Visit note. The customer builds bagging lines for feed, seed and cement plants and sells through dealers. They want their own four-axis sack-palletizing robot, complete with a gripper that takes two sacks at once. Volume is 300 a year.

What they need:
- Payload at the tool flange is 180 kg, gripper included. Sacks weigh 50 kg and measure up to 800 x 450 x 150 mm. The rate is 700 sacks an hour, two shifts a day.
- The middle of the gripper must reach every point from 1.5 to 2.8 m from the turning axis, all the way round. Heights run from a 150 mm pallet deck to a 1.8 m stack, and sacks are also carried over full stacks.
- Sacks stay level within 0.3°.
- Sacks wait on two roller tables in line, middles 920 mm apart, with 50 mm rollers at 78 mm pitch. They are lifted from between the rollers.
- Dealers own other tools. These fit six M12 on a 200 mm circle, a 100 H7 pilot and an 8 mm dowel on that circle.
- It bolts to a concrete floor within 1.8 x 1.8 m and weighs at most 2.5 t.
- The plants are dusty, so IP54. Losing air or power must not drop a sack. ISO 10218-1 applies.
- The control cabinet is a separate order. The robot must unplug from it. Site supply is 400 V three-phase and air at 6 bar.
- A dealer's fitter must be able to change a motor without taking the arm apart.
- Works cost is to be €35,000 at most, without cabinet.

The customer has machining, turning, sheet-metal, welding, moulding and paint shops, and regular suppliers of castings, forgings, extrusions, gears, springs, rubber and electronics. Their largest machining table is 1,250 mm square.

**Design reasoning**

**Reaching over a full stack**

The worst carry is over a 1.8 m stack at 2.8 m out. The worst placing is the first layer, where the opening fingers dip to about 500 mm below the flange, so the flange comes down to 650 mm above the floor.

The machining table sets the forearm. Laid across the diagonal, a hub of 173 mm radius and an eye of 56 leave 1,768 − 1.414 x 229 = 1,444 mm between centres, so I take 1,440. The lower arm is 1,250. The shoulder stands 390 mm ahead of the waist and 830 above the base's underside.

Bolted straight to the floor, this arm carries a sack's underside only 1.5 m high at 2.8 m out. Much longer arms won't fit the table, so the arm goes on a 710 mm pedestal, which lifts that to 2.2 m. With the elbow open to 155° the reach is 3.13 m at the first layer and 3.08 m over a full stack. At 1.5 m out and low down, the forearm hangs 97° below level, just past vertical.

**Keeping the sacks level without a fifth motor**

The load sits 225 mm ahead of the wrist pivot. That is 180 x 9.81 x 0.225 = 400 N m, or about 530 with the wrist's own weight. Belts over 150 mm pulleys would have to hold 7 kN within 0.39 mm along 2.7 m of arm to stay inside 0.3°. I don't trust a belt to do that.

Two parallelograms do it with iron links. The upper link has a lever of at least 152 mm at the forearm's upper limit, so it pulls 3.5 kN and stretches 0.02 mm. This linkage goes flat at 35° above level, so the controller holds the forearm to 12°. A sensor trips at 13°, and a toe meets a buffer at 14.5°.

The links pull 91 mm beside the elbow plate's 15 mm web and try to bend it, so it gets a deep top flange and two ribs. The rear link is 0.75 mm shorter than the lower arm, and its fork stands higher to match. As the arm leans, this takes up what the turret gives to the balancer.

**Carrying the arm's own weight**

With everything stretched forward the shoulder carries about 11.8 kN m. A counterweight giving 8 kN m at 0.8 m would weigh 1,020 kg and break the 2.5 t limit. Two nested coil springs in a swinging barrel do the same work. They pull 13 kN with the arm upright and about 33 kN with it level, at a lever of 735 x 255 / 778 = 241 mm, which is 8 kN m. With the arm upright the pivots are in line and they give nothing, as they should.

The elbow motor and its reducer could sit on the turret and push a rod. That adds a lever, a long link and more bearings, all to save 95 kg at the elbow, or 1.2 kN m that the springs can help carry. For the cost I put motor and reducer on the elbow axis.

**What each axis asks and gets**

One 48 N m motor serves three axes, which gives the customer one part to buy and the dealers one to stock. All the main reducers are cycloidal.
- Waist, 145:1. At full reach and load it holds 9.2 kJ at 120°/s, so its inertia is 2 x 9,200 / 2.09² = 4,200 kg m². The peak of 7,840 N m turns it a quarter in 1.8 s.
- Shoulder, 183:1. It needs 5,450 N m at most after the springs, and has 7,000.
- Elbow, 159:1. 180 kg at 1.44 m is 2.5 kN m, and forearm and wrist bring it to about 4,450. The reducer bears 4,900.
- Flange, 62:1, from a 7.2 N m motor. Sacks and gripper come to about 45 kg m², and 1,050 N m of peak torque swings them at 23 rad/s².

**A whole turn, with cables and a stop**

A fixed post under the turret would stop its dog at about 171° each way. The dog therefore pushes a slider up to 52 mm either way along a track, which frees the full ±180°. Beyond that the slider meets a length of box tube that stands the drive's 25 kN but folds in a crash. There is one at each end of the track, and a third guards the shoulder leaning back. The other stops are polyurethane.

The waist motor stands beside the axis so that the cables can pass through an 88 mm bore. About 690 mm of bundle takes the twist, or 260° a metre. The thickest cable bears 280. Loose PTFE power cores and three thin air hoses suit this better than one stiff cable. From the turret a conduit follows the arms to the wrist, where a rotary feed-through passes air, 24 V and a bus. Three plugs and an air elbow on the base, with a second elbow spare, free the robot from its cabinet.

**A gripper that fits between rollers**

180 kg less two sacks leaves 80 kg, so beams, arms and fingers are aluminium. Ten 8 mm fingers a side at 78 mm pitch leave 10 mm to each roller. Sack and press plate open a jaw with about 42 N m, and its cylinder holds 129. Check valves and double-solenoid valves keep the jaws shut for a while when air or power fails. The adapter plate picks up the dealers' flange pattern.

**Making 300 a year**

Base, turret, arms, plate, links and wrist are sand-cast ductile iron with 1.5° draft and 3 mm of stock. Patterns pay at this volume, while welded arms would need jigs, long seams and the same boring afterwards. The links and the elbow plate are flat and need no core. The pedestal is welded from 100 mm square tube with four floor plates for twelve anchors. It fits no machine, so it is drilled through a jig and levelled with peeled shims. Pins are turned from heat-treated 42CrMo4. Sheet parts are laser-cut and beams are sawn extrusion. Every link end uses the same pair of 32008 taper bearings, greased through a nipple.

Assembly starts with the anchored pedestal. Turret, waist reducer and base go on as one unit, then shoulder and lower arm, balancer, turret motors, forearm, wrist, links, harness and gripper. The waist dog and the forearm's toe are reamed together with their own castings, so that both dowels share the blow. Each motor draws out with its gear still on the shaft. At shoulder and elbow the arm must be propped and the grease drained first, because the brake and the gear hub that the seal runs on leave with the motor. A prop won't hold an unloaded arm down against the springs, so before release turret and lower arm need a bolted lock that holds both ways and at any lean, since a dead motor can leave the arm anywhere. Its size has to be worked out.

**Check against the brief**

- Payload: to be tested. Gripper and sacks come to 79 + 100 = 179 kg by calculation, which leaves only 1 kg, so the first gripper must be weighed with its jaw springs in.
- Reach and height: met, 3.08 m at the worst height asked, and a full turn. Low down at 1.5 m the sacks must lie across the arm, or the gripper's end meets the pedestal's corners.
- Sack size and roller tables: met, 548 mm between the jaws and at least 180 mm under the raised press plate.
- Rate: to be tested. 700 an hour allows 10.3 s for each pair, and two quarter turns take 3.7 s.
- Level: to be tested. I estimate just under 0.2° at worst.
- Floor: met, 1,630 mm square.
- Mass: met. The budget is 1.88 t and the pieces add up to nearer 2.1 t.
- Unplugging: met by the layout.
- Site supply: met, the motors are 400 V types, and at 6 bar a jaw cylinder's 1,870 N on a 69 mm lever gives the 129 N m.
- Tool pattern: to be checked. Screws, pilot and dowel fit, but the rotary feed-through, 30 mm thick, stands 70 mm out of the flange. A tool with a closed middle won't seat, so before release the dealers' tools must be checked for a hole there, with room for hose and leads.
- Motor change: not met yet, since the shoulder still lacks its lock.
- Holding sacks without air or power: not met yet, and still to be tested. The valves trap the air, but it leaks away in time, and a burst hose between valve and cylinder isn't covered. Before release each jaw needs a spring that holds its sack without air, even in an emergency stop, and the gripper must shed what the springs weigh beyond the 1 kg left. Whether the cylinder can still open the jaw against such a spring must be checked.
- IP54: to be tested.
- ISO 10218-1: not met yet, as the jaw springs and the drives' safety-rated limits are missing, and to be tested once they are in.
- Two shifts: to be tested. The springs see about 700 MPa at full stroke, which they bear only when preset and shot peened. Their fatigue life over the working strokes must be worked out before release, and so must the lives of reducers, link bearings and twisted cables.
- Cost: not costed, so the whole parts list must still be priced against the €35,000. The shared motor, coreless links, single link bearing and sand castings serve it.

Weak spots: the tubes' folding force is calculated, so one of each batch gets crushed in a press. The polyurethane stops take drive torque and a slow overrun, but a full-speed crash there is left to the brakes. So before release the cabinet's drives, with encoders to suit, need safety-rated limits that slow shoulder and elbow ahead of these stops, to a speed still to be worked out. If the elbow drives the toe into its buffer at peak torque, one corner of the elbow plate comes close to yield by my estimate, and the toe's screws reach about their proof load. Both stay open until the stresses are worked out properly; if they leave no margin, that corner must be thickened and the toe given larger screws.

The model still lacks the lock between turret and lower arm, the jaw springs and the drives' safety-rated limits, and its gripper hasn't yet been lightened to make up for the springs.

design.py (build123d, millimetres) builds the pieces and their assembly, and ends with product, the parts list, where each made piece names the folder of its shop programs. Its other words: bodies: what moves as one, the first standing still; joins: how the copies of a body hold; joints: a tree, each at 0 in the pose drawn; stops: copies that meet at the end of a range; loops: pins that close a linkage; couples: gears, screws, belts and cables; springs: their two ends; order: each copy with the way it comes from, and how far; show: about six seconds of the product at work; stands: false if it is held, hung or bolted down; mounted: what a wall, door or bench holds; carries: the load of its use; yearly: how many are made in a year; spec: the ratings, loads, sizes and flows of such a product; drives: what moves each axis; tools: tool points with their payload; harnesses: wires and cables with their ends, holds and runs, cut to length; tolerances: datums, sizes and fits that matter, by piece. Part 1 of 5:

FILE: design.py
"""Four-axis sack palletizing robot, 180 kg, on its pedestal and with a double finger gripper.

In the arm's pieces X runs ahead (or along the link), Y to the left, which is the side of the levelling links, and Z up.
"""
from collections import defaultdict, namedtuple
from contextlib import contextmanager
from math import acos, asin, atan2, cos, degrees, hypot, pi, radians, sin, tan

from build123d import *


# ---- Axes and pose
SHOULDER = (390, 830)  # ahead of the waist, above the base's underside
LOWER_ARM, FOREARM = 1250, 1440
FLANGE_OUT, FLANGE_DOWN = 225, 140  # from the wrist pivot
REAR_SIDE, FRONT_SIDE = (-565, 335), (325, 225)  # short sides of the two parallelograms
CAMBER = 0.75  # the rear link is so much shorter than the lower arm, and its fork stands higher to match: as the arm leans, this takes up what the turret gives to the balancer's pull
TRUNNION, CRANK = (-345, SHOULDER[1]), 255  # the balancer's pivot, and its lever on the lower arm
LINK_Y = 170  # middle plane of lower arm, balancer and links
WAIST_AT, LEAN, PITCH, FLANGE_AT = 98, -11, -18, -3
LEAN_RANGE, ELBOW_RANGE = (-40, 95), (15, 155)  # from upright, backward as far as the horn allows; between the two arms
PITCH_LIMIT, PITCH_TRIP, PITCH_STOP = 12, 13, 14.5  # the forearm above level: controller (the flange 2,240 above the base), sensor and buffer

# ---- Castings
DRAFT, STOCK, LEAD_IN = 1.5, 3, 0.6
SLOPE = tan(radians(DRAFT))
PLAY, SLIP, TIGHT = 0.04, 0.03, 0.02  # off each pilot; off the seat of a bearing's cone; the interference of its cup
MOTOR_WALL, MOTOR_THREAD = 30, 18  # the motors' screw holes end blind, short of the grease
CORD, SEAL_LEAD = 3, (1, 3)  # of all O-rings; the 18 degree lead-in that a seal passes, wide and long

# ---- Pedestal
PEDESTAL, PEDESTAL_H = 1180, 710
TUBE, TUBE_WALL, TUBE_R = 100, 4, 8
BRACE, BRACE_WALL, BRACE_R, BRACE_L = 50, 3, 6, 375
TOP_T, TOP_OPENING, FLOOR_T = 20, (760, 580, 80), 15
LEVEL_SHIM = 1  # nominal: one under each foot screw is peeled until all eight lie in one plane within 0.1, which takes out the welds' distortion
FLOOR, FLOOR_W = 1630, 330
LEG_L, RAIL_L = PEDESTAL_H - LEVEL_SHIM - TOP_T - FLOOR_T, PEDESTAL - 2 * TUBE
GUSSET, GUSSET_T = [(0, 0), (220, 0), (220, 35), (40, 195), (0, 195)], 20
ANCHORS = [(x, -715) for x in (-715, -245, 245)]

# ---- Base and connector box
FOOT_X, FOOT_Y, FOOT_CORNER, FOOT_H = 518, 463, (355, 325), 45
BASE_H, BASE_WALL, BASE_ROOF = 335, 8, 11  # walls
BASE_BELOW, BASE_ABOVE = (1010, 640), (870, 620)
NOSE_W, NOSE_H, NOSE_Y = 524, 328, -466
FORK_SLOT = [(270, 205, 8), (424, 205, 8), (412, 275, 8), (270, 275, 8)]
RIB_T, RIB_LOW, BULKHEAD_Y, GLAND_Z = 10, 205, -312, 52  # inside the base
NECK_R, NECK_TOP = 245, 391
BASE_TOP, BASE_BOSS = 375, 340  # the reducer's seat from above and below
BOX_W, BOX_H, BOX_D, BOX_LIP, BOX_T, BOX_Z = 450, 314, 82, 26, 2, 168
GASKET_T, GASKET_SQUEEZED = 5, 3.5
PLUGS = {"Power": (-160, 20, 120, 50), "Encoder": (-70, 18, 93, 40), "Signal": (28, 12, 60, 34)}  # x, y on the panel, length, gland
AIR_PORTS, UNION_D, MAIN_HOSE = [(118, 54), (118, -16)], 20, 10
ARM_HOSE, AIR_THREAD = 6, (13.16, 1.337, 9)  # three thin hoses bear the waist's twist; their branches have G1/4 studs
EARTH_STUD, EARTH_STUD_L = (105, -75), 20  # seen from inside the box
BOARD, BOARD_AT, BOARD_HOLES = (210, 50), (70, 102), [(x, y) for x in (-100, 0, 100) for y in (-21, 21)]
BATTERY_AT, BATTERY_HOLES, STANDOFF = (180, -60), [(0, -42), (0, 42)], 10

# ---- Turret
RING_R, RING_Z, SKIRT_R, DRUM_R = 310, (395, 478), 298, 256
RING_PAD, RING_PAD_H, RING_PAD_WALL = (50, 60), 12, 11  # on the ring's back
FEED_RIB_AT, FEED_RIB_W, FEED_RIB_Z = 110, 56, 440  # under the ring, it leads from a riser on the rim to the waist reducer's seat
DECK, DECK_T, SPINE_TOP = 535, 15, 560  # the spine ties the inner cheek to the shoulder's web
WEB_Y, WEB_POCKET, WEB_HOLLOW = (36, -70), 15, 30
WEB_CORE_HOLES = [((224, 586), 180, 40), ((230, 660), 180, 40), ((298, 532), -45, 32)]  # from, way, diameter: two in the web's back, and one under the deck's lip, which drains it
WAIST_OUTPUT, WAIST_MOTOR, WAIST_MOTOR_Z = 368, (0, -190), 605
CHEEK_GAP, CHEEK_T, CHEEK_TOP, CHEEK_X = 360, 28, 972, (-352, -188)
CHEEK_OUT = CHEEK_GAP / 2 + CHEEK_T
HOUSING_R, SHOULDER_MOTOR_Y, SHOULDER_RIM_Y = 198, -106, -120
ARCH_TOP, ARCH_R, ARCH_FOOT = 1105, 110, 42
ARCH_PIN, ARCH_PIN_L, ARCH_PIN_IN = 8, 24, 14  # a round pin in the inner cheek and a diamond pin in the outer one locate the horn bracket
DIAMOND_HEAD, DIAMOND_LAND, DIAMOND_FLANK = ARCH_PIN - 0.06, 2, 30  # that pin's narrow lands take up the error in the holes' distance

# ---- End stops, which meet their buffers just past the controller's limits
OVERRUN, BACK_OVERRUN = 1, 0.2  # leaning back, the stop has 3 degrees to halt the arm before it reaches the horn
BUFFER, BUFFER_SPOTS = (80, 44, 20), [(-25, 0), (25, 0)]
STOP_R, STOP_ARC, STOP_Y = 230, (-14, 25), 40  # the segment on the lower arm
EAR_ANGLE, EAR_R = 174, 218  # on the forearm's hub, for the open elbow
PITCH_BUFFER = (86, -15, -8)  # under an anvil in the wrist, for the toe on the forearm's eye
TOE, TOE_TAPER, TOE_LEAN = (64, 80, 45), 56, 45  # the toe is bolted to a slanted pad, which keeps the casting within the router's table
DOG_T, DOG_W, DOG_R, DOG_TIP, DOG_Z = 25, 50, 273, 347, 373  # a T under the turret's ring
SLIDER, SLIDER_Y, SLIDER_TRAVEL, TRACK_TOP, TRACK_COVER_T = (100, 70, 43), -318, 52, 361, 10  # the dog pushes it aside, so that the waist has its whole turn
POST = (44, 30, 32)  # on the slider
DOWEL_GRIP = 0.03  # the dowels of dog and toe hang downward, so their holes in the castings are reamed so much under size
BLOCK_Y, BLOCK_TOP = -383, 360
# Lengths of box tube stand the drives' peak torque, but fold up in a crash, and are then replaced
#   waist: 110 kN over 80 mm, and the slider's friction, against the 9.2 kJ of top speed at full reach and load
#   shoulder, leaning back: 160 kN over 11.5 mm, against the 1.8 kJ of arm, load and rotor at top speed
Crush = namedtuple("Crush", "wide high wall long")  # wide: the side that it lies on
WAIST_CRUSH, SHOULDER_CRUSH, CRUSH_LEDGE = Crush(50, 30, 3, 120), Crush(30, 50, 4, 45), 16
GAUGE_PIN = 8  # each axis is zeroed with a pin through two reamed holes
POINTER_L, POINTER_W, POINTER_H, POINTER_T = 46, 25, 40, 3  # an angle that stands beside the ring, to set the waist by eye

# ---- Arms
OUTPUT_Y, PILOT_DEEP = 98, 8  # the face of both arm reducers' carriers
ARM_Y, ARM_PARTING, ARM_HEAD_Y, ARM_WALL = (95, 245), 120, 143, 9
HUB_R, HUB_RECESS_R, HUB_FLOOR = 187, 160, 127
HEAD_R, HEAD_AT = 172, 1213  # the head lies 37 below the elbow so that the arm fits the table
CORE_HOLES, CORE_HOLE_D = (400, 890), 80
FORE_HALF, FORE_WALL, FORE_HUB_R, FORE_EYE_R, ELBOW_MOTOR_Y = 70, 8, 173, 56, -76
HATCH_AT, HATCH, HATCH_T = (620, 66), (140, 88), 2
FORE_CORE_HOLES = (330, 1150)  # in the underside
SPARE_SPOTS = [(530, 125), (660, 115)]  # for the user's fittings
LINK_EYE_R, LINK_T, LINK_WEB = 52, 40, 12
PLATE_Y, PLATE_HUB_Y, PLATE_SHOULDER = (254, 269), (200, 296), (235, 255)
PLATE_RIB, PLATE_RIB_Y, PLATE_RIB_ENDS = 26, 207, [FRONT_SIDE, (-150, 238)]  # the links pull beside the plate, so its flange is deep, and ribs tie the hub to it and to the front lug
STUB_FLANGE = 15

# ---- Wrist
BOWL_Y, BOWL_Z, BOWL_WALL = (-165, 134), -58, 10
LUG_R, LUG_Y = 68, (75, 138)
WRIST_OUTPUT, WRIST_MOTOR, WRIST_MOTOR_Z, GEAR_CASE_Z = -122, (88, -66), 14, -10
FEED_D, FEED_NECK, FEED_ROTOR_D, FEED_Z, WRIST_CEILING = 44, 40, 30, 2, -23  # rotary feed-through and gear case
WRIST_RIB, SENSOR_Y, SENSOR_GAP, CAM_R, CAM_DROP = (88, 104), 50, 2, 52, 7.5  # the limit sensor looks straight at the pivot, onto a cam that is milled on the forearm's eye

# ---- Pivots
EYE_HALF, EYE_SHOULDER, EYE_GAP = 32, 3, 2
PIN_D, PIN_FLANGE, PIN_LUG, FORK_HALF = 50, (88, 10), 70, 74
TRUNNION_D, CAP_T, CAP_SPIGOT, CAP_CROWN = 60, 10, 8, 3
SHIM = 1  # nominal: picked at assembly to preload each pair of taper bearings
END_PLATE_D, END_PLATE_T = 70, 8
CAGE_ROOM = (67, 85)  # the abutments of bearing 32012 at its small end: shaft at most, housing at least

# ---- Balancer, along Z from its trunnions
BARREL_D, BARREL_WALL, BARREL_Z = 320, 5, (-410, 345)
BOSS_D, BOSS_Y = 90, (150, 178)
HEAD_D, HEAD_Z, HEAD_FLOOR = 338, (335, 410), 392
ROD_D, ROD_L, ROD_EYE_L, ROD_EYE_W = 40, 740, 90, 54
ROD_GROUND, ROD_LEAD = ROD_D - 0.07, (0.45, 2.5)  # with its chrome it is 39.96, in the middle of f7; its tip is tapered for bushes and wiper
STUD_M, STUD_PITCH, STUD_L, STUD_OUT, ROD_FLATS = 27, 2, 70, 33, (36, 13)  # the flats: across, long
GUIDE_TUBE_D, GUIDE_TUBE_WALL, GUIDE_TUBE_Z, NOSE_T, NOSE_L = 150, 4, (-10, 380), 5, 44  # guides the inner spring, and carries the rod's second bush
SEAT_STEP = 10
Coil = namedtuple("Coil", "wire outer turns free")
# Of opposite hands, preset and shot peened; together 13 kN with the arm upright and 35 kN at its forward limit
OUTER_SPRING, INNER_SPRING, SPRING_GRADE = Coil(28, 270, 10.5, 945), Coil(22, 204, 14, 940), "51CrV4, 1400 MPa"

# ---- Gripper, from the flange's face: X across, Y along the sacks
ADAPTER, ADAPTER_T = (216, 396), 20
BEAM_W, LONG_BEAM, CROSS_BEAM = 40, (60, 1300), (80, 700)  # height, length
LONG_X, HALF_Y, CROSS_Y = 85, 460, 170
BEAM_STEP = (60, 24)  # the long beams' ends are stepped down, so that they and their bolts pass under the raised forearm
CROSS_TOP = -ADAPTER_T - LONG_BEAM[0]
CROSS_BOTTOM = CROSS_TOP - CROSS_BEAM[0]
BLOCK_H, BLOCK_BOLTS, BLOCK_FOOT = 36.5, 105, 15  # pillow block UCP205
JAW_X, JAW_Z, JAW_SHAFT, JAW_OPEN = 250, CROSS_BOTTOM - BLOCK_H, (25, 470, 15), 60  # the shaft's diameter, length and bore
SWING_Y, SWING_T, SLEEVE_D = 220, 20, 50
BAR, BAR_L, BAR_X, BAR_Z, SWING_OUT = 15, 730, 57.5, (-85, -177), 85
FINGERS, FINGER_PITCH, FINGER_T = 10, 78, 8
FINGER = [(50, -70, 2), (24, -70, 4), (24, -207, 25), (-145, -258, 3), (-145, -266, 3), (50, -234, 16)]
LEVER, CYLINDER_Y, CYLINDER_PIVOT = 80, 106, (-134, -124)
STROKE, ROD_END_L, LEVER_PIN_L = 80, 64, 25
BRIDGE_T, GUIDE_X, GUIDE, PRESS_PLATE, PRESS_Z = 8, 165, (16, 200), (360, 460, 3), -322
BEAM_WASHER = 2.5  # spreads each bolt's squeeze over both webs of a beam
PACKER_T = 6  # drops the bridge clear of the jaw cylinders
BRIDGE_TOP = CROSS_BOTTOM - PACKER_T

# ---- Conduit
CONDUIT_D, HOLDER_H, HOLDER_FOOT, HOLDER_HOLES = 48, 38, 10, [(0, -38), (0, 38)]
BRACKET_T, BRACKET_Z, BRACKET_X, BRACKET_GAP = 6, 585, (-385, -48), 1.6
GUARD, GUARD_T, GUARD_AT, GUARD_SPAN = (230, 94, 8), 2, (1090, 30), 180  # the plate under the forearm's last two holders
TONGUE_T, TONGUE_W, TONGUE_REACH, TONGUE_HOLES = 6, 50, 110, [(34, -14), (34, 14)]
CLAMP_D, CLAMP_H, CLAMP_AT, CLAMP_HOLES = 30, 24, 265, [(0, -28), (0, 28)]

# ---- Bought drives and bearings, to catalogue sizes
Servo = namedtuple("Servo", "square spigot pcd screw flange shaft reach key tip stator brake length socket")
BIG_SERVO = Servo(220, 200, 235, 12, 20, 42, 113, (12, 3), 10, 225, 325, 362, 46)
SMALL_SERVO = Servo(130, 110, 145, 8, 12, 22, 55, (6, 2.5), 6, 150, 225, 265, 28)
# front, seat: the case flange's two faces, behind the output face; rows: (pcd, screws in each of three groups, degrees between)
# pilot_ring, face_ring: the O-rings on the pilot, which is stretched by 2 to 3% so that it stays in its groove, and round the bore
Reducer = namedtuple("Reducer", "flange pilot output bore length front seat pcd count screw out_screw rows ratio pilot_ring face_ring", defaults=[80])
WAIST_GEAR = Reducer(440, 383, 340, 138, 112, 40, 70, 412, 24, 12, 16, ((290, 6, 16),), 35.61, 370, 160)
SHOULDER_GEAR = Reducer(395, 344, 300, 62, 170, 25, 60, 371, 24, 12, 16, ((250, 6, 15), (176, 2, 24)), 183, 330)
ELBOW_GEAR = Reducer(325, 280, 250, 62, 137, 33, 63, 303, 16, 12, 12, ((220, 7, 14), (172, 4, 18)), 159, 270)
WRIST_GEAR = Reducer(222, 182, 150, 57, 68, 22, 42, 204, 8, 8, 10, ((124, 3, 40),), 32.54, 172)
Spur = namedtuple("Spur", "module pinion wheel wide hub")
WAIST_SPUR, WRIST_SPUR, BACKLASH = Spur(2.5, 30, 122, 26, 60), Spur(2, 38, 72, 15, 40), 0.12
Taper = namedtuple("Taper", "bore outside wide cup rollers angle lean")
SMALL_TAPER, BIG_TAPER = Taper(40, 68, 19, 14.5, 22, 13.9, 12.4), Taper(60, 95, 23, 17.5, 26, 16, 14.55)  # 32008, 32012
Ball = namedtuple("Ball", "size bore outside wide")
WAIST_BALL, WRIST_BALL = Ball(61826, 130, 165, 18), Ball(61811, 55, 72, 9)  # in the castings, over the centre gears
PITCHES = {3: 0.5, 4: 0.7, 5: 0.8, 6: 1, 8: 1.25, 10: 1.5, 12: 1.75, 16: 2, 20: 2.5}
CLEARANCE = {3: 3.4, 4: 4.5, 5: 5.5, 6: 6.6, 8: 9, 10: 11, 12: 13.5, 16: 17.5, 20: 22}
HEADS = {3: (5.5, 2.5), 4: (7, 3), 5: (8.5, 4), 6: (10, 5), 8: (13, 6), 10: (16, 8), 12: (18, 10), 16: (24, 14), 20: (30, 17)}  # ISO 4762: head, key

# ======================================================================== Features
UP, DOWN, LEFT, RIGHT, AHEAD, BACK = (0, 0, 1), (0, 0, -1), (0, 1, 0), (0, -1, 0), (1, 0, 0), (-1, 0, 0)
ON, UNDER = (Align.CENTER, Align.CENTER, Align.MIN), (Align.CENTER, Align.CENTER, Align.MAX)
CUT, HERE, OVER, MIDDLE = Mode.SUBTRACT, Location(), Rot(180, 0, 0), (0, 0)
Eye = namedtuple("Eye", "x y r")
Holes = namedtuple("Holes", "at spots d deep tap thread sink sink_d reamed countersink under", defaults=[0] * 7)  # at: the face, its Z pointing out of the metal
Seat = namedtuple("Seat", "at d high open fit")  # a round cut; at: its floor; open: the hole that is there already
Flat = namedtuple("Flat", "at long wide high r", defaults=[0])  # a faced pad or, with the radius of its corners, a pocket
Groove = namedtuple("Groove", "at r start end high wide")  # milled along an arc about at, its floor; r: its inner wall


def facing(point, way, x=None):
    return Plane(origin=point, x_dir=x or (LEFT if way in (AHEAD, BACK) else AHEAD), z_dir=way).location


def at_y(centre, y, way=LEFT):
    return facing((centre[0], y, centre[1]), way)


def at_z(centre, z, way=UP):
    return facing((centre[0], centre[1], z), way)


def polar(r, angle, centre=MIDDLE):
    return centre[0] + r * cos(radians(angle)), centre[1] + r * sin(radians(angle))


def ring(pcd, count, start=0):
    return [polar(pcd / 2, start + 360 * k / count) for k in range(count)]


def grid(x, y):
    return [(i * x / 2, j * y / 2) for i in (-1, 1) for j in (-1, 1)]


def oblong(x0, y0, x1, y1, r=0):
    return [(x0, y0, r), (x1, y0, r), (x1, y1, r), (x0, y1, r)]


def centred(long, wide, r=0):
    return oblong(-long / 2, -wide / 2, long / 2, wide / 2, r)


def tapped(at, spots, m, thread, through=False, fine=0):
    pitch = fine or PITCHES[m]
    return Holes(at, spots, m - pitch, thread + (0 if through else 3 * pitch), m, thread)


def countersunk(at, spots, m, deep):
    return Holes(at, spots, CLEARANCE[m], deep, countersink=2.25 * m)


def clear(at, spots, m, deep, sink=0):
    return Holes(at, spots, CLEARANCE[m], deep, 0, 0, sink, HEADS[m][0] + (1 if m < 10 else 2))


def dowelled(at, spots, d, deep, through=False, under=0):
    return Holes(at, spots, d - 0.25, deep + (0 if through else 0.5), reamed=deep, under=under)


def seat_y(centre, floor, top, d, open=0, fit=None):
    """fit: "bore" is finished and has a lead-in, and so is a milled "pilot"; a "seal" has the long lead-in for an O-ring; a "datum" has none; "line" is also bored in one pass with its fellow in the other wall, if the bar reaches it."""
    return Seat(at_y(centre, floor, LEFT if top > floor else RIGHT), d, abs(top - floor), open, fit)


def seat_z(centre, floor, top, d, open=0, fit=None):
    return Seat(at_z(centre, floor, UP if top > floor else DOWN), d, abs(top - floor), open, fit)


def corners(nodes):
    """An anticlockwise path round Eyes and through corners (x, y, radius): where each bend starts and ends, its way in, and its signed radius."""
    centres, radii = [Vector(n[0], n[1]) for n in nodes], [n.r if isinstance(n, Eye) else 0 for n in nodes]
    ways = []
    for k in range(len(nodes)):
        span = centres[(k + 1) % len(nodes)] - centres[k]
        ways.append(span.normalized().rotate(Axis.Z, degrees(asin((radii[k] - radii[(k + 1) % len(nodes)]) / span.length))))
    bends = []
    for k, (node, centre) in enumerate(zip(nodes, centres)):
        into, out, r = ways[k - 1], ways[k], node[2] if len(node) > 2 else 0
        if isinstance(node, Eye):
            bends.append((centre + Vector(into.Y, -into.X) * r, centre + Vector(out.Y, -out.X) * r, into, r))
        else:
            back = r * tan(radians(into.get_angle(out)) / 2)
            bends.append((centre - into * back, centre + out * back, into, r if into.cross(out).Z > 0 else -r))
    return bends


def outline(nodes, at=HERE):
    bends = corners(nodes)
    with BuildSketch(Plane(at)) as sketch:
        with BuildLine():
            for k, (start, end, way, r) in enumerate(bends):
                Line(bends[k - 1][1], start)
                if r:
                    TangentArc(start, end, tangent=way)
        make_face()
    return sketch.sketch


def drafted(nodes, high, edge=0, at=HERE):
    """An outline drawn up with the foundry's draft, its top edge rounded."""
    with BuildPart() as body:
        extrude(outline(nodes), high, dir=UP, taper=DRAFT)
        if edge:
            fillet(body.faces().sort_by(Axis.Z)[-1].edges(), edge)
    return at * body.part


def slab(nodes, y0, y1, edge=0):
    """A side outline (x, z) drawn from y0 to y1."""
    if y1 > y0:
        nodes = [Eye(n.x, -n.y, n.r) if isinstance(n, Eye) else (n[0], -n[1], *n[2:]) for n in reversed(nodes)]
    return drafted(nodes, abs(y1 - y0), edge, at_y(MIDDLE, y0, LEFT if y1 > y0 else RIGHT))


def half_section(profile, at=HERE):
    """The sketch (r, z) of something round about the Z of at."""
    return outline(profile, at * Plane.XZ.location)


def spin(profile, at=HERE, mode=Mode.ADD):
    revolve(half_section(profile, at), Axis(at), mode=mode)


def boss(at, r, high, mode=Mode.ADD):
    """A drafted round boss; cut, it is a cast hole that narrows from at."""
    with Locations(at):
        Cone(r, r - high * SLOPE, high, align=ON, mode=mode)


def rod(at, d, high, mode=Mode.ADD):
    with Locations(*(at if isinstance(at, list) else [at])):
        Cylinder(d / 2, high, align=ON, mode=mode)


def prism(nodes, high, at=HERE, mode=Mode.ADD):
    extrude(outline(nodes, at), high, dir=Plane(at).z_dir, mode=mode)


def blend(body, r, where):
    """Rounds a casting's sharp inside corners, those whose middles where() accepts."""
    beside, chosen = defaultdict(list), []
    for face in body.faces():
        for edge in face.edges():
            beside[edge].append(face)
    for edge, faces in beside.items():
        if len(faces) == 2 and where(edge @ 0.5):
            a, b = (face.normal_at(edge @ 0.5) for face in faces)
            if a.get_angle(b) > 20 and body.part.is_inside(edge @ 0.5 + (a - b).normalized() * 0.2):
                chosen.append(edge)
    fillet(chosen, r)


def hexagon(flats):
    return ring(flats / cos(pi / 6), 6)


def broken(profile, size=0.6):
    """An anticlockwise turned section with its outer corners chamfered; a third number gives a corner its own chamfer."""
    out = []
    for k, p in enumerate(profile):
        before, here, after = (Vector(*q[:2]) for q in (profile[k - 1], p, profile[(k + 1) % len(profile)]))
        into, away, c = (here - before).normalized(), (after - here).normalized(), p[2] if len(p) > 2 else size
        out += [here - into * c, here + away * c] if c and p[0] and into.cross(away).Z > 0.99 else [here]
    return [(round(p.X, 4), round(p.Y, 4)) for p in out]


def folded(path, t, r):
    """The section of a sheet of thickness t that lies left of a path with square bends of inside radius r."""
    ways = [(Vector(*b) - Vector(*a)).normalized() for a, b in zip(path, path[1:])]
    near, far = [], []
    for k, p in enumerate(path):
        into, out = ways[max(k - 1, 0)], ways[min(k, len(ways) - 1)]
        turn = round(into.cross(out).Z)
        shift = (into + out if turn else into).rotate(Axis.Z, 90) * t
        near.append((*p, {0: 0, 1: r + t, -1: r}[turn]))
        far.append((p[0] + shift.X, p[1] + shift.Y, {0: 0, 1: r, -1: r + t}[turn]))
    return near + far[::-1]


def turned(profile):
    with BuildPart() as piece:
        spin(profile)
    return piece.part


def drill(*tables):
    holes = []
    for h in tables:
        profile = [(0, -h.deep), (h.d / 2, -h.deep)]
        d, deep = (h.tap, h.thread) if h.tap else (round(h.d) - h.under, h.reamed)
        if h.deep > deep > 0:
            profile = [(0, -h.deep - 0.3 * h.d), (h.d / 2, -h.deep), (h.d / 2, -deep), (d / 2, -deep)]
        elif deep:
            profile = [(0, -deep), (d / 2, -deep)]
        elif h.sink:
            profile += [(h.d / 2, -h.sink), (h.sink_d / 2, -h.sink)]
        elif h.countersink:
            profile += [(h.d / 2, (h.d - h.countersink) / 2)]
        hole = turned(profile + [(h.countersink / 2 or profile[-1][0], 0), (0, 0)])
        holes += [h.at * Pos(*spot) * hole for spot in h.spots]
    add(holes, mode=CUT)


def machine(cuts):
    """Faces and bores a casting."""
    chips = []
    for c in cuts:
        with BuildPart(mode=Mode.PRIVATE) as chip:
            if isinstance(c, Flat):
                prism(centred(c.long, c.wide, c.r), c.high + 1)
            elif isinstance(c, Groove):
                with BuildSketch():
                    SlotArc(Edge.make_circle(c.r + c.wide / 2, start_angle=c.start, end_angle=c.end), c.wide)
                extrude(amount=c.high + 1, dir=UP)
            else:
                r, inside = c.d / 2, max(0, c.open / 2 - 60)
                wide, long = SEAL_LEAD if c.fit == "seal" else (LEAD_IN, LEAD_IN)
                mouth = [(r, c.high - long), (r + wide, c.high)] if c.fit not in (None, "datum") else [(r, c.high + 1)]
                spin([(inside, 0), (r, 0), *mouth, (inside, mouth[-1][1])])
        chips.append(c.at * chip.part)
    add(chips, mode=CUT)


def teeth(module, count, at):
    """An involute spur outline, 20 degrees, with a gap on +X."""
    pitch_r, pressure = module * count / 2, radians(20)
    base, root, tip = pitch_r * cos(pressure), pitch_r - 1.25 * module, pitch_r + module
    involute = lambda a: tan(a) - a
    half = lambda r: degrees((pi * module / 2 - BACKLASH) / (2 * pitch_r) + involute(pressure) - involute(acos(min(base / r, 1))))
    radii = (max(base, root), pitch_r, tip)
    middle = 180 / count
    with BuildLine(mode=Mode.PRIVATE) as tooth:
        for hand in (-1, 1):
            ThreePointArc(*[polar(r, middle + hand * half(r)) for r in radii])
            if base > root:
                Line(*[polar(r, middle + hand * half(r)) for r in (root, base)])
        Line(polar(tip, middle - half(tip)), polar(tip, middle + half(tip)))
        Line(polar(root, middle + half(root)), polar(root, 3 * middle - half(root)))
    with BuildSketch(Plane(at)) as sketch:
        make_face([place * edge for place in PolarLocations(0, count).local_locations for edge in tooth.edges()])
    return sketch.sketch


def case_spots(g):
    return ring(g.pcd, g.count, 180 / g.count)


def output_spots(g):
    return [polar(pcd / 2, group + step * (k - (count - 1) / 2)) for pcd, count, step in g.rows for group in (0, 120, 240) for k in range(count)]


def motor_spots(s):
    return ring(s.pcd, 4, 45)


PIN_SPOTS, TRUNNION_SPOTS, STUB_SPOTS = ring(70, 6), ring(82, 6), ring(112, 6)
SMALL_CAP_SPOTS, BIG_CAP_SPOTS, GREASE_SPOTS = ring(85, 6), ring(113, 6), ring(248, 2, 90)
END_PLATE_SPOTS = ring(38, 3)


# ======================================================================== Base
FOOT_SPOTS = grid(880, 704) + grid(612, 846)
TRACK_FACE, TRACK_FLOOR = at_z((0, SLIDER_Y), TRACK_TOP), at_z((0, SLIDER_Y), TRACK_TOP - SLIDER[2] - 0.5)
TRACK_L, TRACK_W = SLIDER[0] + 2 * (SLIDER_TRAVEL + WAIST_CRUSH.long), SLIDER[1] + 0.6
TRACK, WAIST_GAUGE, SOLES = (TRACK_L + 42, SLIDER[1] + 44), DOG_TIP - 9, grid(746, 776)
TRACK_SPOTS, FOLD_ROOM = [(x, y) for x in (-215, -84, -56, -28, 0, 28, 56, 84, 215) for y in (-45, 45)], 7
TRACK_ENDS = [TRACK_FLOOR * Rot(0, 0, turn) * facing((TRACK_L / 2, 0, FOLD_ROOM + WAIST_CRUSH.high / 2), BACK, UP) for turn in (0, 180)]
POINTER_AT, POINTER_SPOTS = at_z((108, BLOCK_Y + 6), BLOCK_TOP) * Rot(0, 0, 180), [(-13, 15), (13, 15)]


def ledge(tube):
    """Where a crush tube lies, and is screwed down, at its fixed end."""
    return facing((-tube.high / 2, 0, CRUSH_LEDGE / 2), AHEAD)


BASE_CUTS = [
    *[Flat(at_z(sole, 0, DOWN), 210, 150, STOCK) for sole in SOLES],
    seat_z(MIDDLE, BASE_BOSS, BASE_BOSS - STOCK, 346, 92),
    seat_z(MIDDLE, BASE_TOP, BASE_TOP + STOCK, 376, 330),
    seat_z(MIDDLE, WAIST_OUTPUT, BASE_TOP, WAIST_GEAR.output, 92, "pilot"),
    seat_z(MIDDLE, BASE_BOSS - STOCK - 1, WAIST_OUTPUT, 100, 92, "bore"),
    Flat(TRACK_FACE, *TRACK, STOCK), Flat(TRACK_FLOOR * Pos(0, 0, FOLD_ROOM), TRACK_L, TRACK_W, SLIDER[2] + 0.5 - FOLD_ROOM, 9),
    Flat(TRACK_FLOOR, TRACK_L - 2 * CRUSH_LEDGE, TRACK_W, FOLD_ROOM, 9),
]
NOSE_FACE = at_y((0, BOX_Z), NOSE_Y, RIGHT)
FOOT_HOLES = clear(at_z(MIDDLE, FOOT_H), FOOT_SPOTS, 20, FOOT_H, 15)
BASE_GEAR_HOLES = clear(at_z(MIDDLE, BASE_BOSS, DOWN), output_spots(WAIST_GEAR), 16, WAIST_OUTPUT - BASE_BOSS)
BOX_SPOTS = [(x * (BOX_W / 2 + 15), y) for x in (-1, 1) for y in (-120, 0, 120)]
BASE_BOX_HOLES = tapped(NOSE_FACE, BOX_SPOTS, 6, 12)
BULKHEAD = at_y(MIDDLE, BULKHEAD_Y, RIGHT)
GLAND_AT, GLAND_SPOTS, EARTH_BAR_AT, EARTH_BAR_SPOTS, EARTH_SPOT = BULKHEAD * Pos(0, GLAND_Z), ring(84, 2), BULKHEAD * Pos(-114, 230), ring(96, 2), (-170, 130)
FOOT_DOWELS, DIAMOND_SHANK = SOLES[::3], 12  # a round pin and a diamond pin
BASE_DRAIN = tapped(at_z(MIDDLE, BASE_BOSS, DOWN), [(63, 0)], 10, WAIST_OUTPUT - BASE_BOSS, True)  # reached through the pedestal
BASE_HOLES = [FOOT_HOLES, dowelled(at_z(MIDDLE, 0, DOWN), [(x, -y) for x, y in FOOT_DOWELS], 16, 22), BASE_GEAR_HOLES, BASE_BOX_HOLES, BASE_DRAIN, tapped(TRACK_FACE, TRACK_SPOTS, 8, 18), tapped(POINTER_AT, POINTER_SPOTS, 5, 10),
              *[tapped(at, spots, 6, BASE_WALL, True) for at, spots in ((GLAND_AT, GLAND_SPOTS), (EARTH_BAR_AT, EARTH_BAR_SPOTS), (BULKHEAD, [EARTH_SPOT]))],
              *[tapped(at * ledge(WAIST_CRUSH), [MIDDLE], 5, 11) for at in TRACK_ENDS], dowelled(at_z(MIDDLE, TRACK_TOP), [(0, WAIST_GAUGE)], GAUGE_PIN, 14)]


def base_shell(wall, roof, bottom):
    """The flared body crossed by its nose; with a wall, the room inside it."""
    with BuildPart() as shell:
        loft([outline(oblong(wall - w / 2, wall - d / 2, w / 2 - wall, d / 2 - wall, 30 - wall), at_z(MIDDLE, z))
              for (w, d), z in ((BASE_BELOW, bottom), (BASE_ABOVE, BASE_H - roof))], ruled=True)
        fillet(shell.faces().sort_by(Axis.Z)[-1].edges(), 5 if wall else 16)
        add(drafted(oblong(wall - NOSE_W / 2, NOSE_Y + 6 + wall, NOSE_W / 2 - wall, 400 - wall, 25 - wall), NOSE_H - roof - bottom, 14 - wall, at_z(MIDDLE, bottom)))
    return shell.part


def base_body():
    x, y = FOOT_CORNER
    right = [(x, -FOOT_Y, 60), (FOOT_X, -y, 40), (FOOT_X, y, 40), (x, FOOT_Y, 60)]
    with BuildPart() as body:
        add(base_shell(0, 0, STOCK))
        blend(body, 30, lambda p: True)
        add(drafted(right + [(-x, -y, r) for x, y, r in right], FOOT_H - STOCK, 6, at_z(MIDDLE, STOCK)))
        for a, b in zip(FOOT_SPOTS[:4], FOOT_SPOTS[4:]):  # four soles
            add(drafted([Eye(*a, 27), Eye(*b, 27)], 2 * STOCK, 0, at_z(MIDDLE, STOCK, DOWN)))
        spin([(0, BASE_H - 1), (NECK_R + 1, BASE_H - 1), (NECK_R - 1, NECK_TOP, 3), (NECK_R - 11, NECK_TOP, 3), (NECK_R - 12, WAIST_OUTPUT + 2, 5), (186, WAIST_OUTPUT + 2, 3),
              (185, BASE_TOP + STOCK), (0, BASE_TOP + STOCK)])
        blend(body, 5, lambda p: p.Z > 10)
        # behind the neck, the waist stop's track and the two blocks that back it; ahead of it, a boss for the gauge pin
        add(drafted(centred(TRACK[0] + 2, TRACK[1] + 2, 13), TRACK_TOP + STOCK - NOSE_H + 4, 0, at_z((0, SLIDER_Y), NOSE_H - 4)))
        for s in (-1, 1):
            add(drafted(centred(138, 44, 10), BLOCK_TOP - NOSE_H, 6, at_z((s * 103, BLOCK_Y), NOSE_H)))
        add(drafted(centred(TRACK_L - 2 * STOCK, SLIDER[1] - 2 * STOCK, 9), SLIDER[2] - FOLD_ROOM, 3, TRACK_FACE * Pos(0, 0, STOCK) * OVER), mode=CUT)
        boss(at_z((0, WAIST_GAUGE), NOSE_H), 16, TRACK_TOP - NOSE_H)
        prism(oblong(-252, -156, 252, 156, 8), 27, NOSE_FACE * Pos(0, 0, -27))  # frame for the connector box
    return body.part


def base_room():
    with BuildPart() as room:
        add(base_shell(BASE_WALL, BASE_ROOF, STOCK))
        spin([(0, 300), (NECK_R - 11, 300), (NECK_R - 13, WAIST_OUTPUT - 22, 6), (169, WAIST_OUTPUT - 22, 6), (168, BASE_BOSS - STOCK), (0, BASE_BOSS - STOCK)])
        # Under the roof, a frame of ribs carries the walls on across the nose and keeps the forks off the harness; eight more tie the neck to it
        frame_x, frame_y = NOSE_W / 2 - RIB_T, -BULKHEAD_Y
        haunch = [(170, RIB_LOW, 200), (frame_y, 90, 0), (frame_y + 30, 90, 0), (frame_y + 30, BASE_H, 0)]
        for s in (-1, 1):
            prism(haunch + [(-y, z, r) for y, z, r in reversed(haunch)], RIB_T, facing((s * frame_x - RIB_T / 2, 0, 0), AHEAD), CUT)
        prism([(-frame_x - 40, 0), (-frame_x + 30, 0), (-frame_x + 30, RIB_LOW + 30, 180), (frame_x - 30, RIB_LOW + 30, 180), (frame_x - 30, 0), (frame_x + 40, 0), (frame_x + 40, BASE_H), (-frame_x - 40, BASE_H)],
              RIB_T, at_y(MIDDLE, frame_y + 1, RIGHT), CUT)
        for angle, reach in ((0, frame_x), (51, hypot(frame_x, frame_y) - 6), (129, hypot(frame_x, frame_y) - 6), (90, frame_y - 4)):
            for hand in (0, 180):
                prism([(162, BASE_BOSS), (176, BASE_BOSS), (reach, 250), (reach, WAIST_OUTPUT), (162, WAIST_OUTPUT)], RIB_T, Rot(0, 0, angle + hand) * at_y(MIDDLE, RIB_T / 2, RIGHT), CUT)
        # a bulkhead and a floor shut off the room behind the connector box
        prism(oblong(-frame_x - 40, 0, frame_x + 40, BASE_H), BASE_WALL, BULKHEAD * Pos(0, 0, -BASE_WALL), CUT)
        prism(oblong(-NOSE_W / 2, NOSE_Y, NOSE_W / 2, BULKHEAD_Y), STOCK + BASE_WALL, mode=CUT)
        rod(GLAND_AT * Pos(0, 0, -20), 56, 30)
        prism(centred(NOSE_W, TRACK_W + 22), 40, TRACK_FLOOR * Pos(0, 0, -BASE_ROOF), CUT)  # metal under the stop's track
        for x0 in (-265, 222):  # metal for the box's screws
            prism(oblong(x0, NOSE_Y, x0 + 43, NOSE_Y + 26), BASE_H, mode=CUT)
        rod(at_z(MIDDLE, 280), 92, 110)
        rod(at_z(MIDDLE, WAIST_OUTPUT + STOCK), WAIST_GEAR.output - 2 * STOCK, 29)
        prism(centred(416, 260, 20), 50, NOSE_FACE * Pos(0, 0, -35))
        for hand in (0, 180):  # the fork-lift ways run right through, under a lintel at each end
            for y in (-300, 300):
                prism(oblong(frame_x, y - 10, 438, y + 10), 50, Rot(0, 0, hand) * at_z(MIDDLE, FORK_SLOT[2][1]), CUT)
            prism(FORK_SLOT, 680, Rot(0, 0, hand) * at_y(MIDDLE, 340, RIGHT))
    return room.part


def make_base():
    with BuildPart() as base:
        add(base_body())
        add(base_room(), mode=CUT)
        machine(BASE_CUTS)
        drill(*BASE_HOLES)
    return base.part


# ======================================================================== Turret
WAIST_SEAT, WAIST_SEAL, SHOULDER_SEAT = WAIST_OUTPUT + WAIST_GEAR.seat, SPINE_TOP - 8, OUTPUT_Y - SHOULDER_GEAR.seat
SIDES = ((1, LEFT), (-1, RIGHT))
TRUNNION_FACES = [at_y(TRUNNION, LINK_Y + s * (CHEEK_OUT + 2), way) for s, way in SIDES]
ARCH_SPOTS = [(x, s * (CHEEK_OUT - CHEEK_T / 2)) for x in (-324, -288, -252, -216) for s in (-1, 1)]
ARCH_DOWELS = [(sum(CHEEK_X) / 2, y) for _, y in ARCH_SPOTS[:2]]
STOP_ANGLES = [90 - lean + arc + past for lean, arc, past in zip(LEAN_RANGE[::-1], STOP_ARC, (-OVERRUN, BACK_OVERRUN))]  # where the segment's ends meet the buffers
STOP_GAPS = (BUFFER[2], SHOULDER_CRUSH.long)
FRONT_STOP, REAR_STOP = (Pos(SHOULDER[0], STOP_Y, SHOULDER[1]) * Rot(0, -angle, 0) * facing((STOP_R, 0, s * gap), (0, SLOPE, -s), (0, 1, s * SLOPE)) for angle, gap, s in zip(STOP_ANGLES, STOP_GAPS, (-1, 1)))
DOG_SEAT, DOG_SPOTS, DOG_DOWELS = at_z(MIDDLE, DOG_Z + DOG_T, DOWN), [polar(DOG_R, a) for a in (-10, 10)], [polar(DOG_R, a) for a in (-17, 17)]
WAIST_CEILING = DECK - DECK_T
RING_BACK = facing((-RING_R, 0, sum(RING_Z) / 2), BACK)


def ball_cuts(centre, ceiling, b, hole):
    """The seat of a centre gear's upper bearing, and a relief over its inner ring."""
    floor = ceiling + b.wide
    return [seat_z(centre, floor, ceiling, b.outside - TIGHT, hole, "bore"), seat_z(centre, floor + 1, floor, b.outside - b.wide * 2 / 3, hole)]


def motor_cuts(centre, y):
    """A large motor's face and pilot, and its seal's seat. The bore behind the seal is the datum for the reducer's side."""
    return [seat_y(centre, y, y - STOCK, 304, 66), seat_y(centre, y + 5, y, BIG_SERVO.spigot, 66, "pilot"),
            seat_y(centre, y + 20, y + 5, 80, 66, "bore"), seat_y(centre, y + MOTOR_WALL + 1, y + 20, 74, 66, "datum")]


TURRET_CUTS = [
    seat_z(MIDDLE, WAIST_SEAT, WAIST_SEAT - STOCK, WAIST_GEAR.flange + 10, WAIST_GEAR.pilot - 8),
    seat_z(MIDDLE, WAIST_SEAT + 14, WAIST_SEAT, WAIST_GEAR.pilot, WAIST_GEAR.pilot - 8, "seal"),
    *ball_cuts(MIDDLE, WAIST_CEILING, WAIST_BALL, 104),
    seat_z(MIDDLE, WAIST_SEAL, WAIST_CEILING + WAIST_BALL.wide + 1, 120, 104, "bore"), seat_z(MIDDLE, SPINE_TOP + 1, WAIST_SEAL, 110, 104, "datum"),
    Flat(DOG_SEAT * Pos(DOG_R + 3, 0), 96, 226, DOG_Z + DOG_T - RING_Z[0], 9),
    Flat(at_z(WAIST_MOTOR, WAIST_MOTOR_Z), 226, 226, STOCK),
    seat_z(WAIST_MOTOR, WAIST_MOTOR_Z - 5, WAIST_MOTOR_Z, BIG_SERVO.spigot, 90, "pilot"),
    *[Flat(at_z((sum(CHEEK_X) / 2, LINK_Y + s * (CHEEK_OUT - CHEEK_T / 2)), CHEEK_TOP), 170, CHEEK_T + 2, STOCK) for s in (-1, 1)],
    seat_y(SHOULDER, SHOULDER_SEAT, SHOULDER_SEAT + STOCK, 2 * HOUSING_R + 4, SHOULDER_GEAR.pilot - 8),
    seat_y(SHOULDER, SHOULDER_SEAT - 14, SHOULDER_SEAT, SHOULDER_GEAR.pilot, SHOULDER_GEAR.pilot - 8, "seal"),
    *motor_cuts(SHOULDER, SHOULDER_MOTOR_Y),
    *[cut for face in TRUNNION_FACES for cut in (Seat(face, 116, STOCK, 52, None), Seat(face * Pos(0, 0, -CHEEK_T - 3), TRUNNION_D, CHEEK_T + 3, 52, "line"))],
]
TURRET_HOLDER = at_y((-250, 740), LINK_Y - CHEEK_OUT, RIGHT) * Rot(0, 0, 245)
BRACKET_FACE, BRACKET_SPOTS = at_y(MIDDLE, LINK_Y + CHEEK_OUT) * Rot(0, 0, 180), [(252, 686), (88, 686), (292, 650), (48, 655)]
TURRET_TONGUE = at_z((TONGUE_REACH, -56), SPINE_TOP) * Rot(0, 0, 90)
TURRET_PORTS = [tapped(at_z(MIDDLE, DECK), [(160, -120), (-160, -120)], 10, DECK_T, True), tapped(at_y(SHOULDER, SHOULDER_MOTOR_Y, RIGHT), GREASE_SPOTS, 10, MOTOR_WALL, True)]

TURRET_HOLES = [
    tapped(at_z(MIDDLE, WAIST_SEAT, DOWN), case_spots(WAIST_GEAR), 12, 23),
    tapped(at_z(WAIST_MOTOR, WAIST_MOTOR_Z), motor_spots(BIG_SERVO), 12, MOTOR_THREAD),
    tapped(at_y(SHOULDER, SHOULDER_SEAT), case_spots(SHOULDER_GEAR), 12, 23),
    tapped(at_y(SHOULDER, SHOULDER_MOTOR_Y, RIGHT), motor_spots(BIG_SERVO), 12, MOTOR_THREAD),
    tapped(at_z((0, LINK_Y), CHEEK_TOP), ARCH_SPOTS, 10, 21), dowelled(at_z((0, LINK_Y), CHEEK_TOP), ARCH_DOWELS, ARCH_PIN, ARCH_PIN_IN),
    *[tapped(face, TRUNNION_SPOTS, 8, 18) for face in TRUNNION_FACES],
    tapped(TURRET_HOLDER, HOLDER_HOLES, 6, 12), tapped(BRACKET_FACE, BRACKET_SPOTS, 6, 12), tapped(TURRET_TONGUE, TONGUE_HOLES, 6, 12),
    tapped(FRONT_STOP, BUFFER_SPOTS, 6, 14), tapped(REAR_STOP * ledge(SHOULDER_CRUSH), [MIDDLE], 5, 11),
    tapped(DOG_SEAT, DOG_SPOTS, 12, 26), dowelled(DOG_SEAT, DOG_DOWELS, 20, 30, under=DOWEL_GRIP), *TURRET_PORTS,
    dowelled(at_z((SHOULDER[0], 18), SHOULDER[1] + HOUSING_R), [MIDDLE], GAUGE_PIN, 10),
]


def turret_body():
    rear = [(CHEEK_X[1], CHEEK_TOP + STOCK + 12, 10), (CHEEK_X[0], CHEEK_TOP + STOCK + 12, 10), (CHEEK_X[0], 926, 6), Eye(*TRUNNION, 92)]
    outer_cheek = [(-232, 522, 10), (150, 522, 10), (60, 680, 300), (CHEEK_X[1], 815, 130), *rear]
    inner_cheek = [(-250, 522, 10), (-40, 522, 10), (CHEEK_X[1], 715, 130), *rear]
    neck = [Eye(0, 0, DRUM_R), Eye(212, -17, 86), (130, 272, 30), (-140, 268, 30)]
    deck = [Eye(0, 0, DRUM_R), Eye(280, -17, 108), (160, LINK_Y + CHEEK_OUT, 14), (-245, LINK_Y + CHEEK_OUT, 14)]
    spine = [(205, WEB_Y[0] - 10, 8), Eye(0, 0, 96), Eye(-205, -24, 36), Eye(0, 0, 96), (205, WEB_Y[1] + 10, 8)]
    web = [(184, 514, 10), (324, 514, 10), (526, 722, 10), (212, 800, 10)]
    with BuildPart() as body:
        # shoulder web: a closed box behind its ribs, since balancer and waist drive both twist it
        prism(web, WEB_Y[0] - WEB_Y[1], at_y(MIDDLE, WEB_Y[0], RIGHT))
        fillet(body.faces().filter_by(Axis.Y).edges(), 8)
        for y, s in zip(WEB_Y, (1, -1)):
            for pocket in ([(212, 560, 8), (270, 560, 8), (270, 720, 8), (228, 720, 8)], [(290, 560, 8), (342, 560, 8), (454, 683, 8), (290, 700, 8)]):
                add(slab(pocket, y, y - s * WEB_POCKET, 6), mode=CUT)
        for angle, gap, s, heels in zip(STOP_ANGLES, STOP_GAPS, (-1, 1), ([(150, 129), (194, 89)], [(116, 140), (173, 114)])):  # a lug behind each stop
            face, at = gap - STOP_Y * SLOPE, Pos(SHOULDER[0], 0, SHOULDER[1]) * Rot(0, -angle, 0)
            for y, root in ((-20, 0), (WEB_Y[0], 0), (STOP_Y + BUFFER[0] / 2, 1)):  # beside the reducer's flange it stands free
                lug = [(x, s * z, 5) for x, z in ((180 + 24 * root, face), (259, face), (256, face + 28), heels[root])][::s]
                add(at * slab(lug, 0, y, 2))
        for y in (-18, 18):  # the crush tube's ledge, on the rear lug
            add(at * slab(oblong(178, face - CRUSH_LEDGE, STOP_R + 18, face + 8, 4), 0, y))
        prism(oblong(-SHOULDER_CRUSH.high / 2, -22, 0, 22), 2 * CRUSH_LEDGE, REAR_STOP, CUT)
        # shoulder housing, with the rim round the motor
        y, rim = SHOULDER_MOTOR_Y, SHOULDER_RIM_Y
        spin([(0, y - STOCK), (148, y - STOCK), (149, y + 3), (160, y + 3, 2), (161, rim, 4), (173, rim, 4), (175, -72, 6), (186, -66, 6), (187, -12, 5),
              (HOUSING_R, 0), (HOUSING_R - 1.1, SHOULDER_SEAT + STOCK), (0, SHOULDER_SEAT + STOCK)], at_y(SHOULDER, 0))
        # flare, deck and ring
        loft([outline(neck, at_z(MIDDLE, RING_Z[1])), outline(deck, at_z(MIDDLE, DECK - DECK_T))], ruled=True)
        prism(deck, DECK_T, at_z(MIDDLE, DECK - DECK_T))
        blend(body, 10, lambda p: abs(p.Z - DECK) < 0.1)
        add(drafted(spine, SPINE_TOP - DECK, 5, at_z(MIDDLE, DECK)))
        prism(oblong(-111, -111, 111, 111, 36), WAIST_MOTOR_Z + STOCK - 460, at_z(WAIST_MOTOR, 460))
        for x in range(-140, 100, 58):  # five pockets in the flare
            add(slab(oblong(x - 16, RING_Z[1] - 12, x + 16, RING_Z[1] + 36, 5), 376, 256), mode=CUT)
        spin([(0, RING_Z[0]), (RING_R, RING_Z[0], 4), (RING_R, RING_Z[1], 8), (0, RING_Z[1])])
        add(drafted(centred(*RING_PAD, 6), RING_PAD_H + 6, 3, RING_BACK * Pos(0, 0, -6)))  # a pad on the ring's back
        for (s, way), cheek, face in zip(SIDES, (outer_cheek, inner_cheek), TRUNNION_FACES):
            add(slab(cheek, LINK_Y + s * CHEEK_GAP / 2, LINK_Y + s * CHEEK_OUT, 6))
            boss(face * Pos(0, 0, -3), 55, 3 + STOCK)
            boss(face * Pos(0, 0, STOCK) * OVER, 27, CHEEK_T + 6, CUT)
        root = [(0, -3), (0, 36), (-1.5, 36), (-3.5, 1, 25), (-38, -1), (-38, -3)]  # a cove along the foot of the outer cheek
        prism(root, 320, facing((-220, LINK_Y + CHEEK_GAP / 2 + 2.5, DECK), AHEAD))
        half = CHEEK_GAP / 2 + 2  # a saddle rib ties the cheeks together under the balancer
        prism([(-half, DECK - 2), (half, DECK - 2), (half, 730), (half - 12, 590, 130), (12 - half, 590, 130), (-half, 730)], 14, facing((-226, LINK_Y, 0), AHEAD))
        prism(oblong(-400, -100, -150, 400), 30, at_z(MIDDLE, CHEEK_TOP + STOCK), CUT)
        r = SHOULDER_GEAR.pilot / 2 - STOCK
        spin([(0, y - 4), (34, y - 4), (33.1, y + MOTOR_WALL), (r - 3, y + MOTOR_WALL, 4), (r, SHOULDER_SEAT + 4), (0, SHOULDER_SEAT + 4)], at_y(SHOULDER, 0), CUT)
    return body.part


def turret_room():
    """The waist's gear case."""
    r, seat, ceiling = WAIST_GEAR.pilot / 2 - STOCK, WAIST_SEAT - STOCK, WAIST_CEILING
    with BuildPart() as room:
        spin([(0, RING_Z[0] - 5), (SKIRT_R + 2, RING_Z[0] - 5), (SKIRT_R, RING_Z[1] - 14, 8), (228, RING_Z[1] - 18, 8), (222, seat), (r, seat), (r, RING_Z[1] - 2, 4),
              (DRUM_R - 15, RING_Z[1] - 2, 8), (DRUM_R - 15, ceiling, 8), (79, ceiling), (78, ceiling + 14, 4), (52, ceiling + 14), (52, SPINE_TOP + 10), (0, SPINE_TOP + 10)])
        prism([(234, -104, 8), (RING_R, -138), (RING_R, 138), (234, 104, 8), (254, 0, 200)], 75, at_z(MIDDLE, RING_Z[0]), CUT)  # metal for the dog
        add(drafted(oblong(WAIST_GEAR.pcd / 2, -FEED_RIB_W / 2, SKIRT_R + 8, FEED_RIB_W / 2), RING_Z[1] - 8 - FEED_RIB_Z, 5, Rot(0, 0, FEED_RIB_AT) * at_z(MIDDLE, RING_Z[1] - 8, DOWN)), mode=CUT)
        add(drafted(centred(*[side - 2 * RING_PAD_WALL for side in RING_PAD], 6), 15 + RING_PAD_H - RING_PAD_WALL, 3, RING_BACK * Pos(0, 0, -15)))  # cores out the pad
        spin([(0, RING_Z[1]), (98, RING_Z[1], 5), (94, WAIST_MOTOR_Z - 22, 8), (45, WAIST_MOTOR_Z - 22), (45, WAIST_MOTOR_Z + 10), (0, WAIST_MOTOR_Z + 10)], at_z(WAIST_MOTOR, 0))
    return room.part


def web_room():
    """The web's dry hollow, walled off from the grease. Its core is held and vented at both ends, by three holes through which it is then blasted and primed."""
    side_view, middle = [(208, 540, 10), (256, 540, 12), (260, 510, 10), (312, 504, 4), (312, 545, 20), (410, 636, 10), (330, 642, 40), (250, 690, 12), (222, 690, 10)], sum(WEB_Y) / 2
    with BuildPart() as room:
        prism(side_view, WEB_HOLLOW, at_y(MIDDLE, middle + WEB_HOLLOW / 2, RIGHT))
        for (x, z), way, d in WEB_CORE_HOLES:
            rod(Pos(x, middle, z) * Rot(0, 90 - way, 0), d, 64)
    return room.part


def make_turret():
    with BuildPart() as turret:
        add(turret_body())
        add([turret_room(), web_room()], mode=CUT)
        machine(TURRET_CUTS)
        drill(*TURRET_HOLES)
    return turret.part


def fork_faces(centre):
    return [at_y(centre, LINK_Y + s * FORK_HALF, way) for s, way in SIDES]


def fork_cuts(centre):
    return [cut for face in fork_faces(centre) for cut in (Seat(face, 98, STOCK, 42, None), Seat(face * Pos(0, 0, -42), PIN_D, 42, 42, "line"))]


def fork_bosses(centre):
    for face in fork_faces(centre):
        boss(face * Pos(0, 0, -6), 46, 6 + STOCK)
        boss(face * Pos(0, 0, STOCK) * OVER, 22.3, 46, CUT)


# The horn bracket bridges the cheeks over the balancer and carries the rear link's fork.
HORN = polar(CAMBER, 90 - LEAN, (SHOULDER[0] + REAR_SIDE[0], SHOULDER[1] + REAR_SIDE[1]))
ARCH_CUTS = [*[Flat(at_z((sum(CHEEK_X) / 2, LINK_Y + s * (CHEEK_OUT - CHEEK_T / 2)), CHEEK_TOP, DOWN), 170, CHEEK_T + 4, STOCK) for s in (-1, 1)], *fork_cuts(HORN)]
ARCH_FOOT_HOLES = clear(at_z((0, LINK_Y), CHEEK_TOP + ARCH_FOOT + STOCK), ARCH_SPOTS, 10, ARCH_FOOT + STOCK, STOCK)
ARCH_HOLES = [ARCH_FOOT_HOLES, dowelled(at_z((0, LINK_Y), CHEEK_TOP, DOWN), ARCH_DOWELS, ARCH_PIN, 12), *[tapped(face, PIN_SPOTS, 8, 18) for face in fork_faces(HORN)]]


def horn_bracket_body():
    side_view = [(CHEEK_X[0] - 4, 900, 10), (CHEEK_X[1] + 4, 900, 10), (CHEEK_X[1] + 4, 1030, 150), (-95, 1160, 10), (-225, 1160, 10), (CHEEK_X[0] - 4, 1040, 120)]
    horn = [(-290, 1088, 8), (-160, 1088, 8), Eye(*HORN, 54)]
    across = facing((-400, LINK_Y, 0), AHEAD)
    with BuildPart() as body:
        for s in (-1, 1):
            add(slab(side_view, LINK_Y, LINK_Y + s * (CHEEK_OUT + 5)))
        prism(oblong(-CHEEK_OUT, 700, CHEEK_OUT, ARCH_TOP, ARCH_R), 400, across, Mode.INTERSECT)
        for s in (-1, 1):
            add(slab(horn, LINK_Y + s * (EYE_HALF + 5), LINK_Y + s * (FORK_HALF - 3), 6))
        blend(body, 5, lambda p: p.Z > ARCH_TOP - 1)
        fork_bosses(HORN)
        for x, y in ARCH_SPOTS:  # a recess for each screw
            s, behind = 1 if y > 0 else -1, 50 if x == ARCH_SPOTS[0][0] else 12
            add(slab(oblong(x - behind, CHEEK_TOP + ARCH_FOOT + 1, x + 12, ARCH_TOP, 3), LINK_Y + s * (CHEEK_OUT + 1), LINK_Y + y - s * 10.5), mode=CUT)
        prism(oblong(-CHEEK_GAP / 2, 600, CHEEK_GAP / 2, ARCH_TOP - 26, ARCH_R - 24), 400, across, CUT)
        rod(Pos(TRUNNION[0], LINK_Y, TRUNNION[1]) * Rot(0, 69.5, 0), BARREL_D + 14, 400, CUT)  # the barrel at its steepest
        split(bisect_by=Plane.XY.offset(CHEEK_TOP - STOCK))
    return body.part


def make_horn_bracket():
    with BuildPart() as bracket:
        add(horn_bracket_body())
        machine(ARCH_CUTS)
        drill(*ARCH_HOLES)
    return bracket.part


# ======================================================================== Lower arm: the shoulder at the origin, Z toward its back
ELBOW, CRANK_PIN = (LOWER_ARM, 0), (0, CRANK)
ARM_FACE = OUTPUT_Y - PILOT_DEEP
STOP_BOSS, STOP_BOSS_R, STOP_BOSS_Y = (222, 12), 44, 91  # on the forearm


def forearm_at(opening):
    return Pos(LOWER_ARM, 0, 0) * Rot(0, 180 - opening, 0)


ELBOW_STOP = forearm_at(ELBOW_RANGE[0] - OVERRUN) * at_y((STOP_BOSS[0], STOP_BOSS[1] - STOP_BOSS_R - BUFFER[1] / 2), ARM_Y[0], RIGHT)
OPEN_STOP = forearm_at(ELBOW_RANGE[1] + OVERRUN) * Rot(0, -EAR_ANGLE, 0) * at_y((EAR_R - 2, BUFFER[1] / 2), ARM_Y[0], RIGHT)
ARM_CUTS = [
    *[cut for c, g in ((MIDDLE, SHOULDER_GEAR), (ELBOW, ELBOW_GEAR))
      for cut in (seat_y(c, ARM_FACE, ARM_FACE - STOCK, g.output + 26, g.output - 10), seat_y(c, OUTPUT_Y, ARM_FACE, g.output, 0, "pilot"))],
    seat_y(ELBOW, ARM_HEAD_Y, ARM_HEAD_Y + STOCK, 252), seat_y(ELBOW, ARM_HEAD_Y - 9, ARM_HEAD_Y, BIG_TAPER.bore, 0, "bore"),
    *fork_cuts(CRANK_PIN),
]
HUB_HOLES = clear(at_y(MIDDLE, HUB_FLOOR + 1), output_spots(SHOULDER_GEAR), 16, HUB_FLOOR + 1 - OUTPUT_Y, 1)
HEAD_HOLES = clear(at_y(ELBOW, ARM_HEAD_Y), output_spots(ELBOW_GEAR), 12, ARM_HEAD_Y - OUTPUT_Y)
ARM_HOLDERS = [at_y((x, 12), ARM_Y[1]) for x in (275, 880)]
ARM_HOLES = [HUB_HOLES, HEAD_HOLES, tapped(at_y(ELBOW, ARM_HEAD_Y), STUB_SPOTS, 10, 23), *[tapped(face, PIN_SPOTS, 8, 18) for face in fork_faces(CRANK_PIN)],
             *[tapped(face, HOLDER_HOLES, 6, ARM_WALL, True) for face in ARM_HOLDERS], *[tapped(face, BUFFER_SPOTS, 6, 14) for face in (ELBOW_STOP, OPEN_STOP)],
             dowelled(facing((STOP_R + 21, 18, 0), AHEAD), [MIDDLE], GAUGE_PIN, 42, True),  # meets the turret's with the arm upright
             dowelled(at_z((LOWER_ARM, ARM_PARTING), HEAD_R), [MIDDLE], GAUGE_PIN, 16)]  # with the arms square, a two-pin gauge enters this and the forearm's


def scoop(wall):
    """The outer face falls away on a slant toward the elbow, where the elbow plate swings over it."""
    top, low = ARM_Y[1] - wall, ARM_HEAD_Y - STOCK - wall
    slant = Rot(0, -42, 0) * Pos(-wall / 3, 0, -1500)
    prism([(-400, top), (735, top, 110 - wall), (905, low, 110 + wall), (1400, low), (1400, 400), (-400, 400)], 2100, slant, CUT)


def arm_skin(nodes, wall, edge):
    with BuildPart() as skin:
        add(slab(nodes, ARM_PARTING, ARM_Y[1] + 10))
        scoop(wall)
        fillet([e for e in skin.edges() if min(v.Y for v in e.vertices()) > ARM_PARTING + 1 and not is_crease(e)], edge)
        add(slab(nodes, ARM_PARTING, ARM_Y[0] + wall, edge * 0.7))
    return skin.part


def is_crease(edge):
    """A line across the scoop, where its curvature changes."""
    return edge.geom_type == GeomType.LINE and abs(edge.tangent_at(0).dot(Vector(-sin(radians(42)), 0, cos(radians(42))))) > 0.999
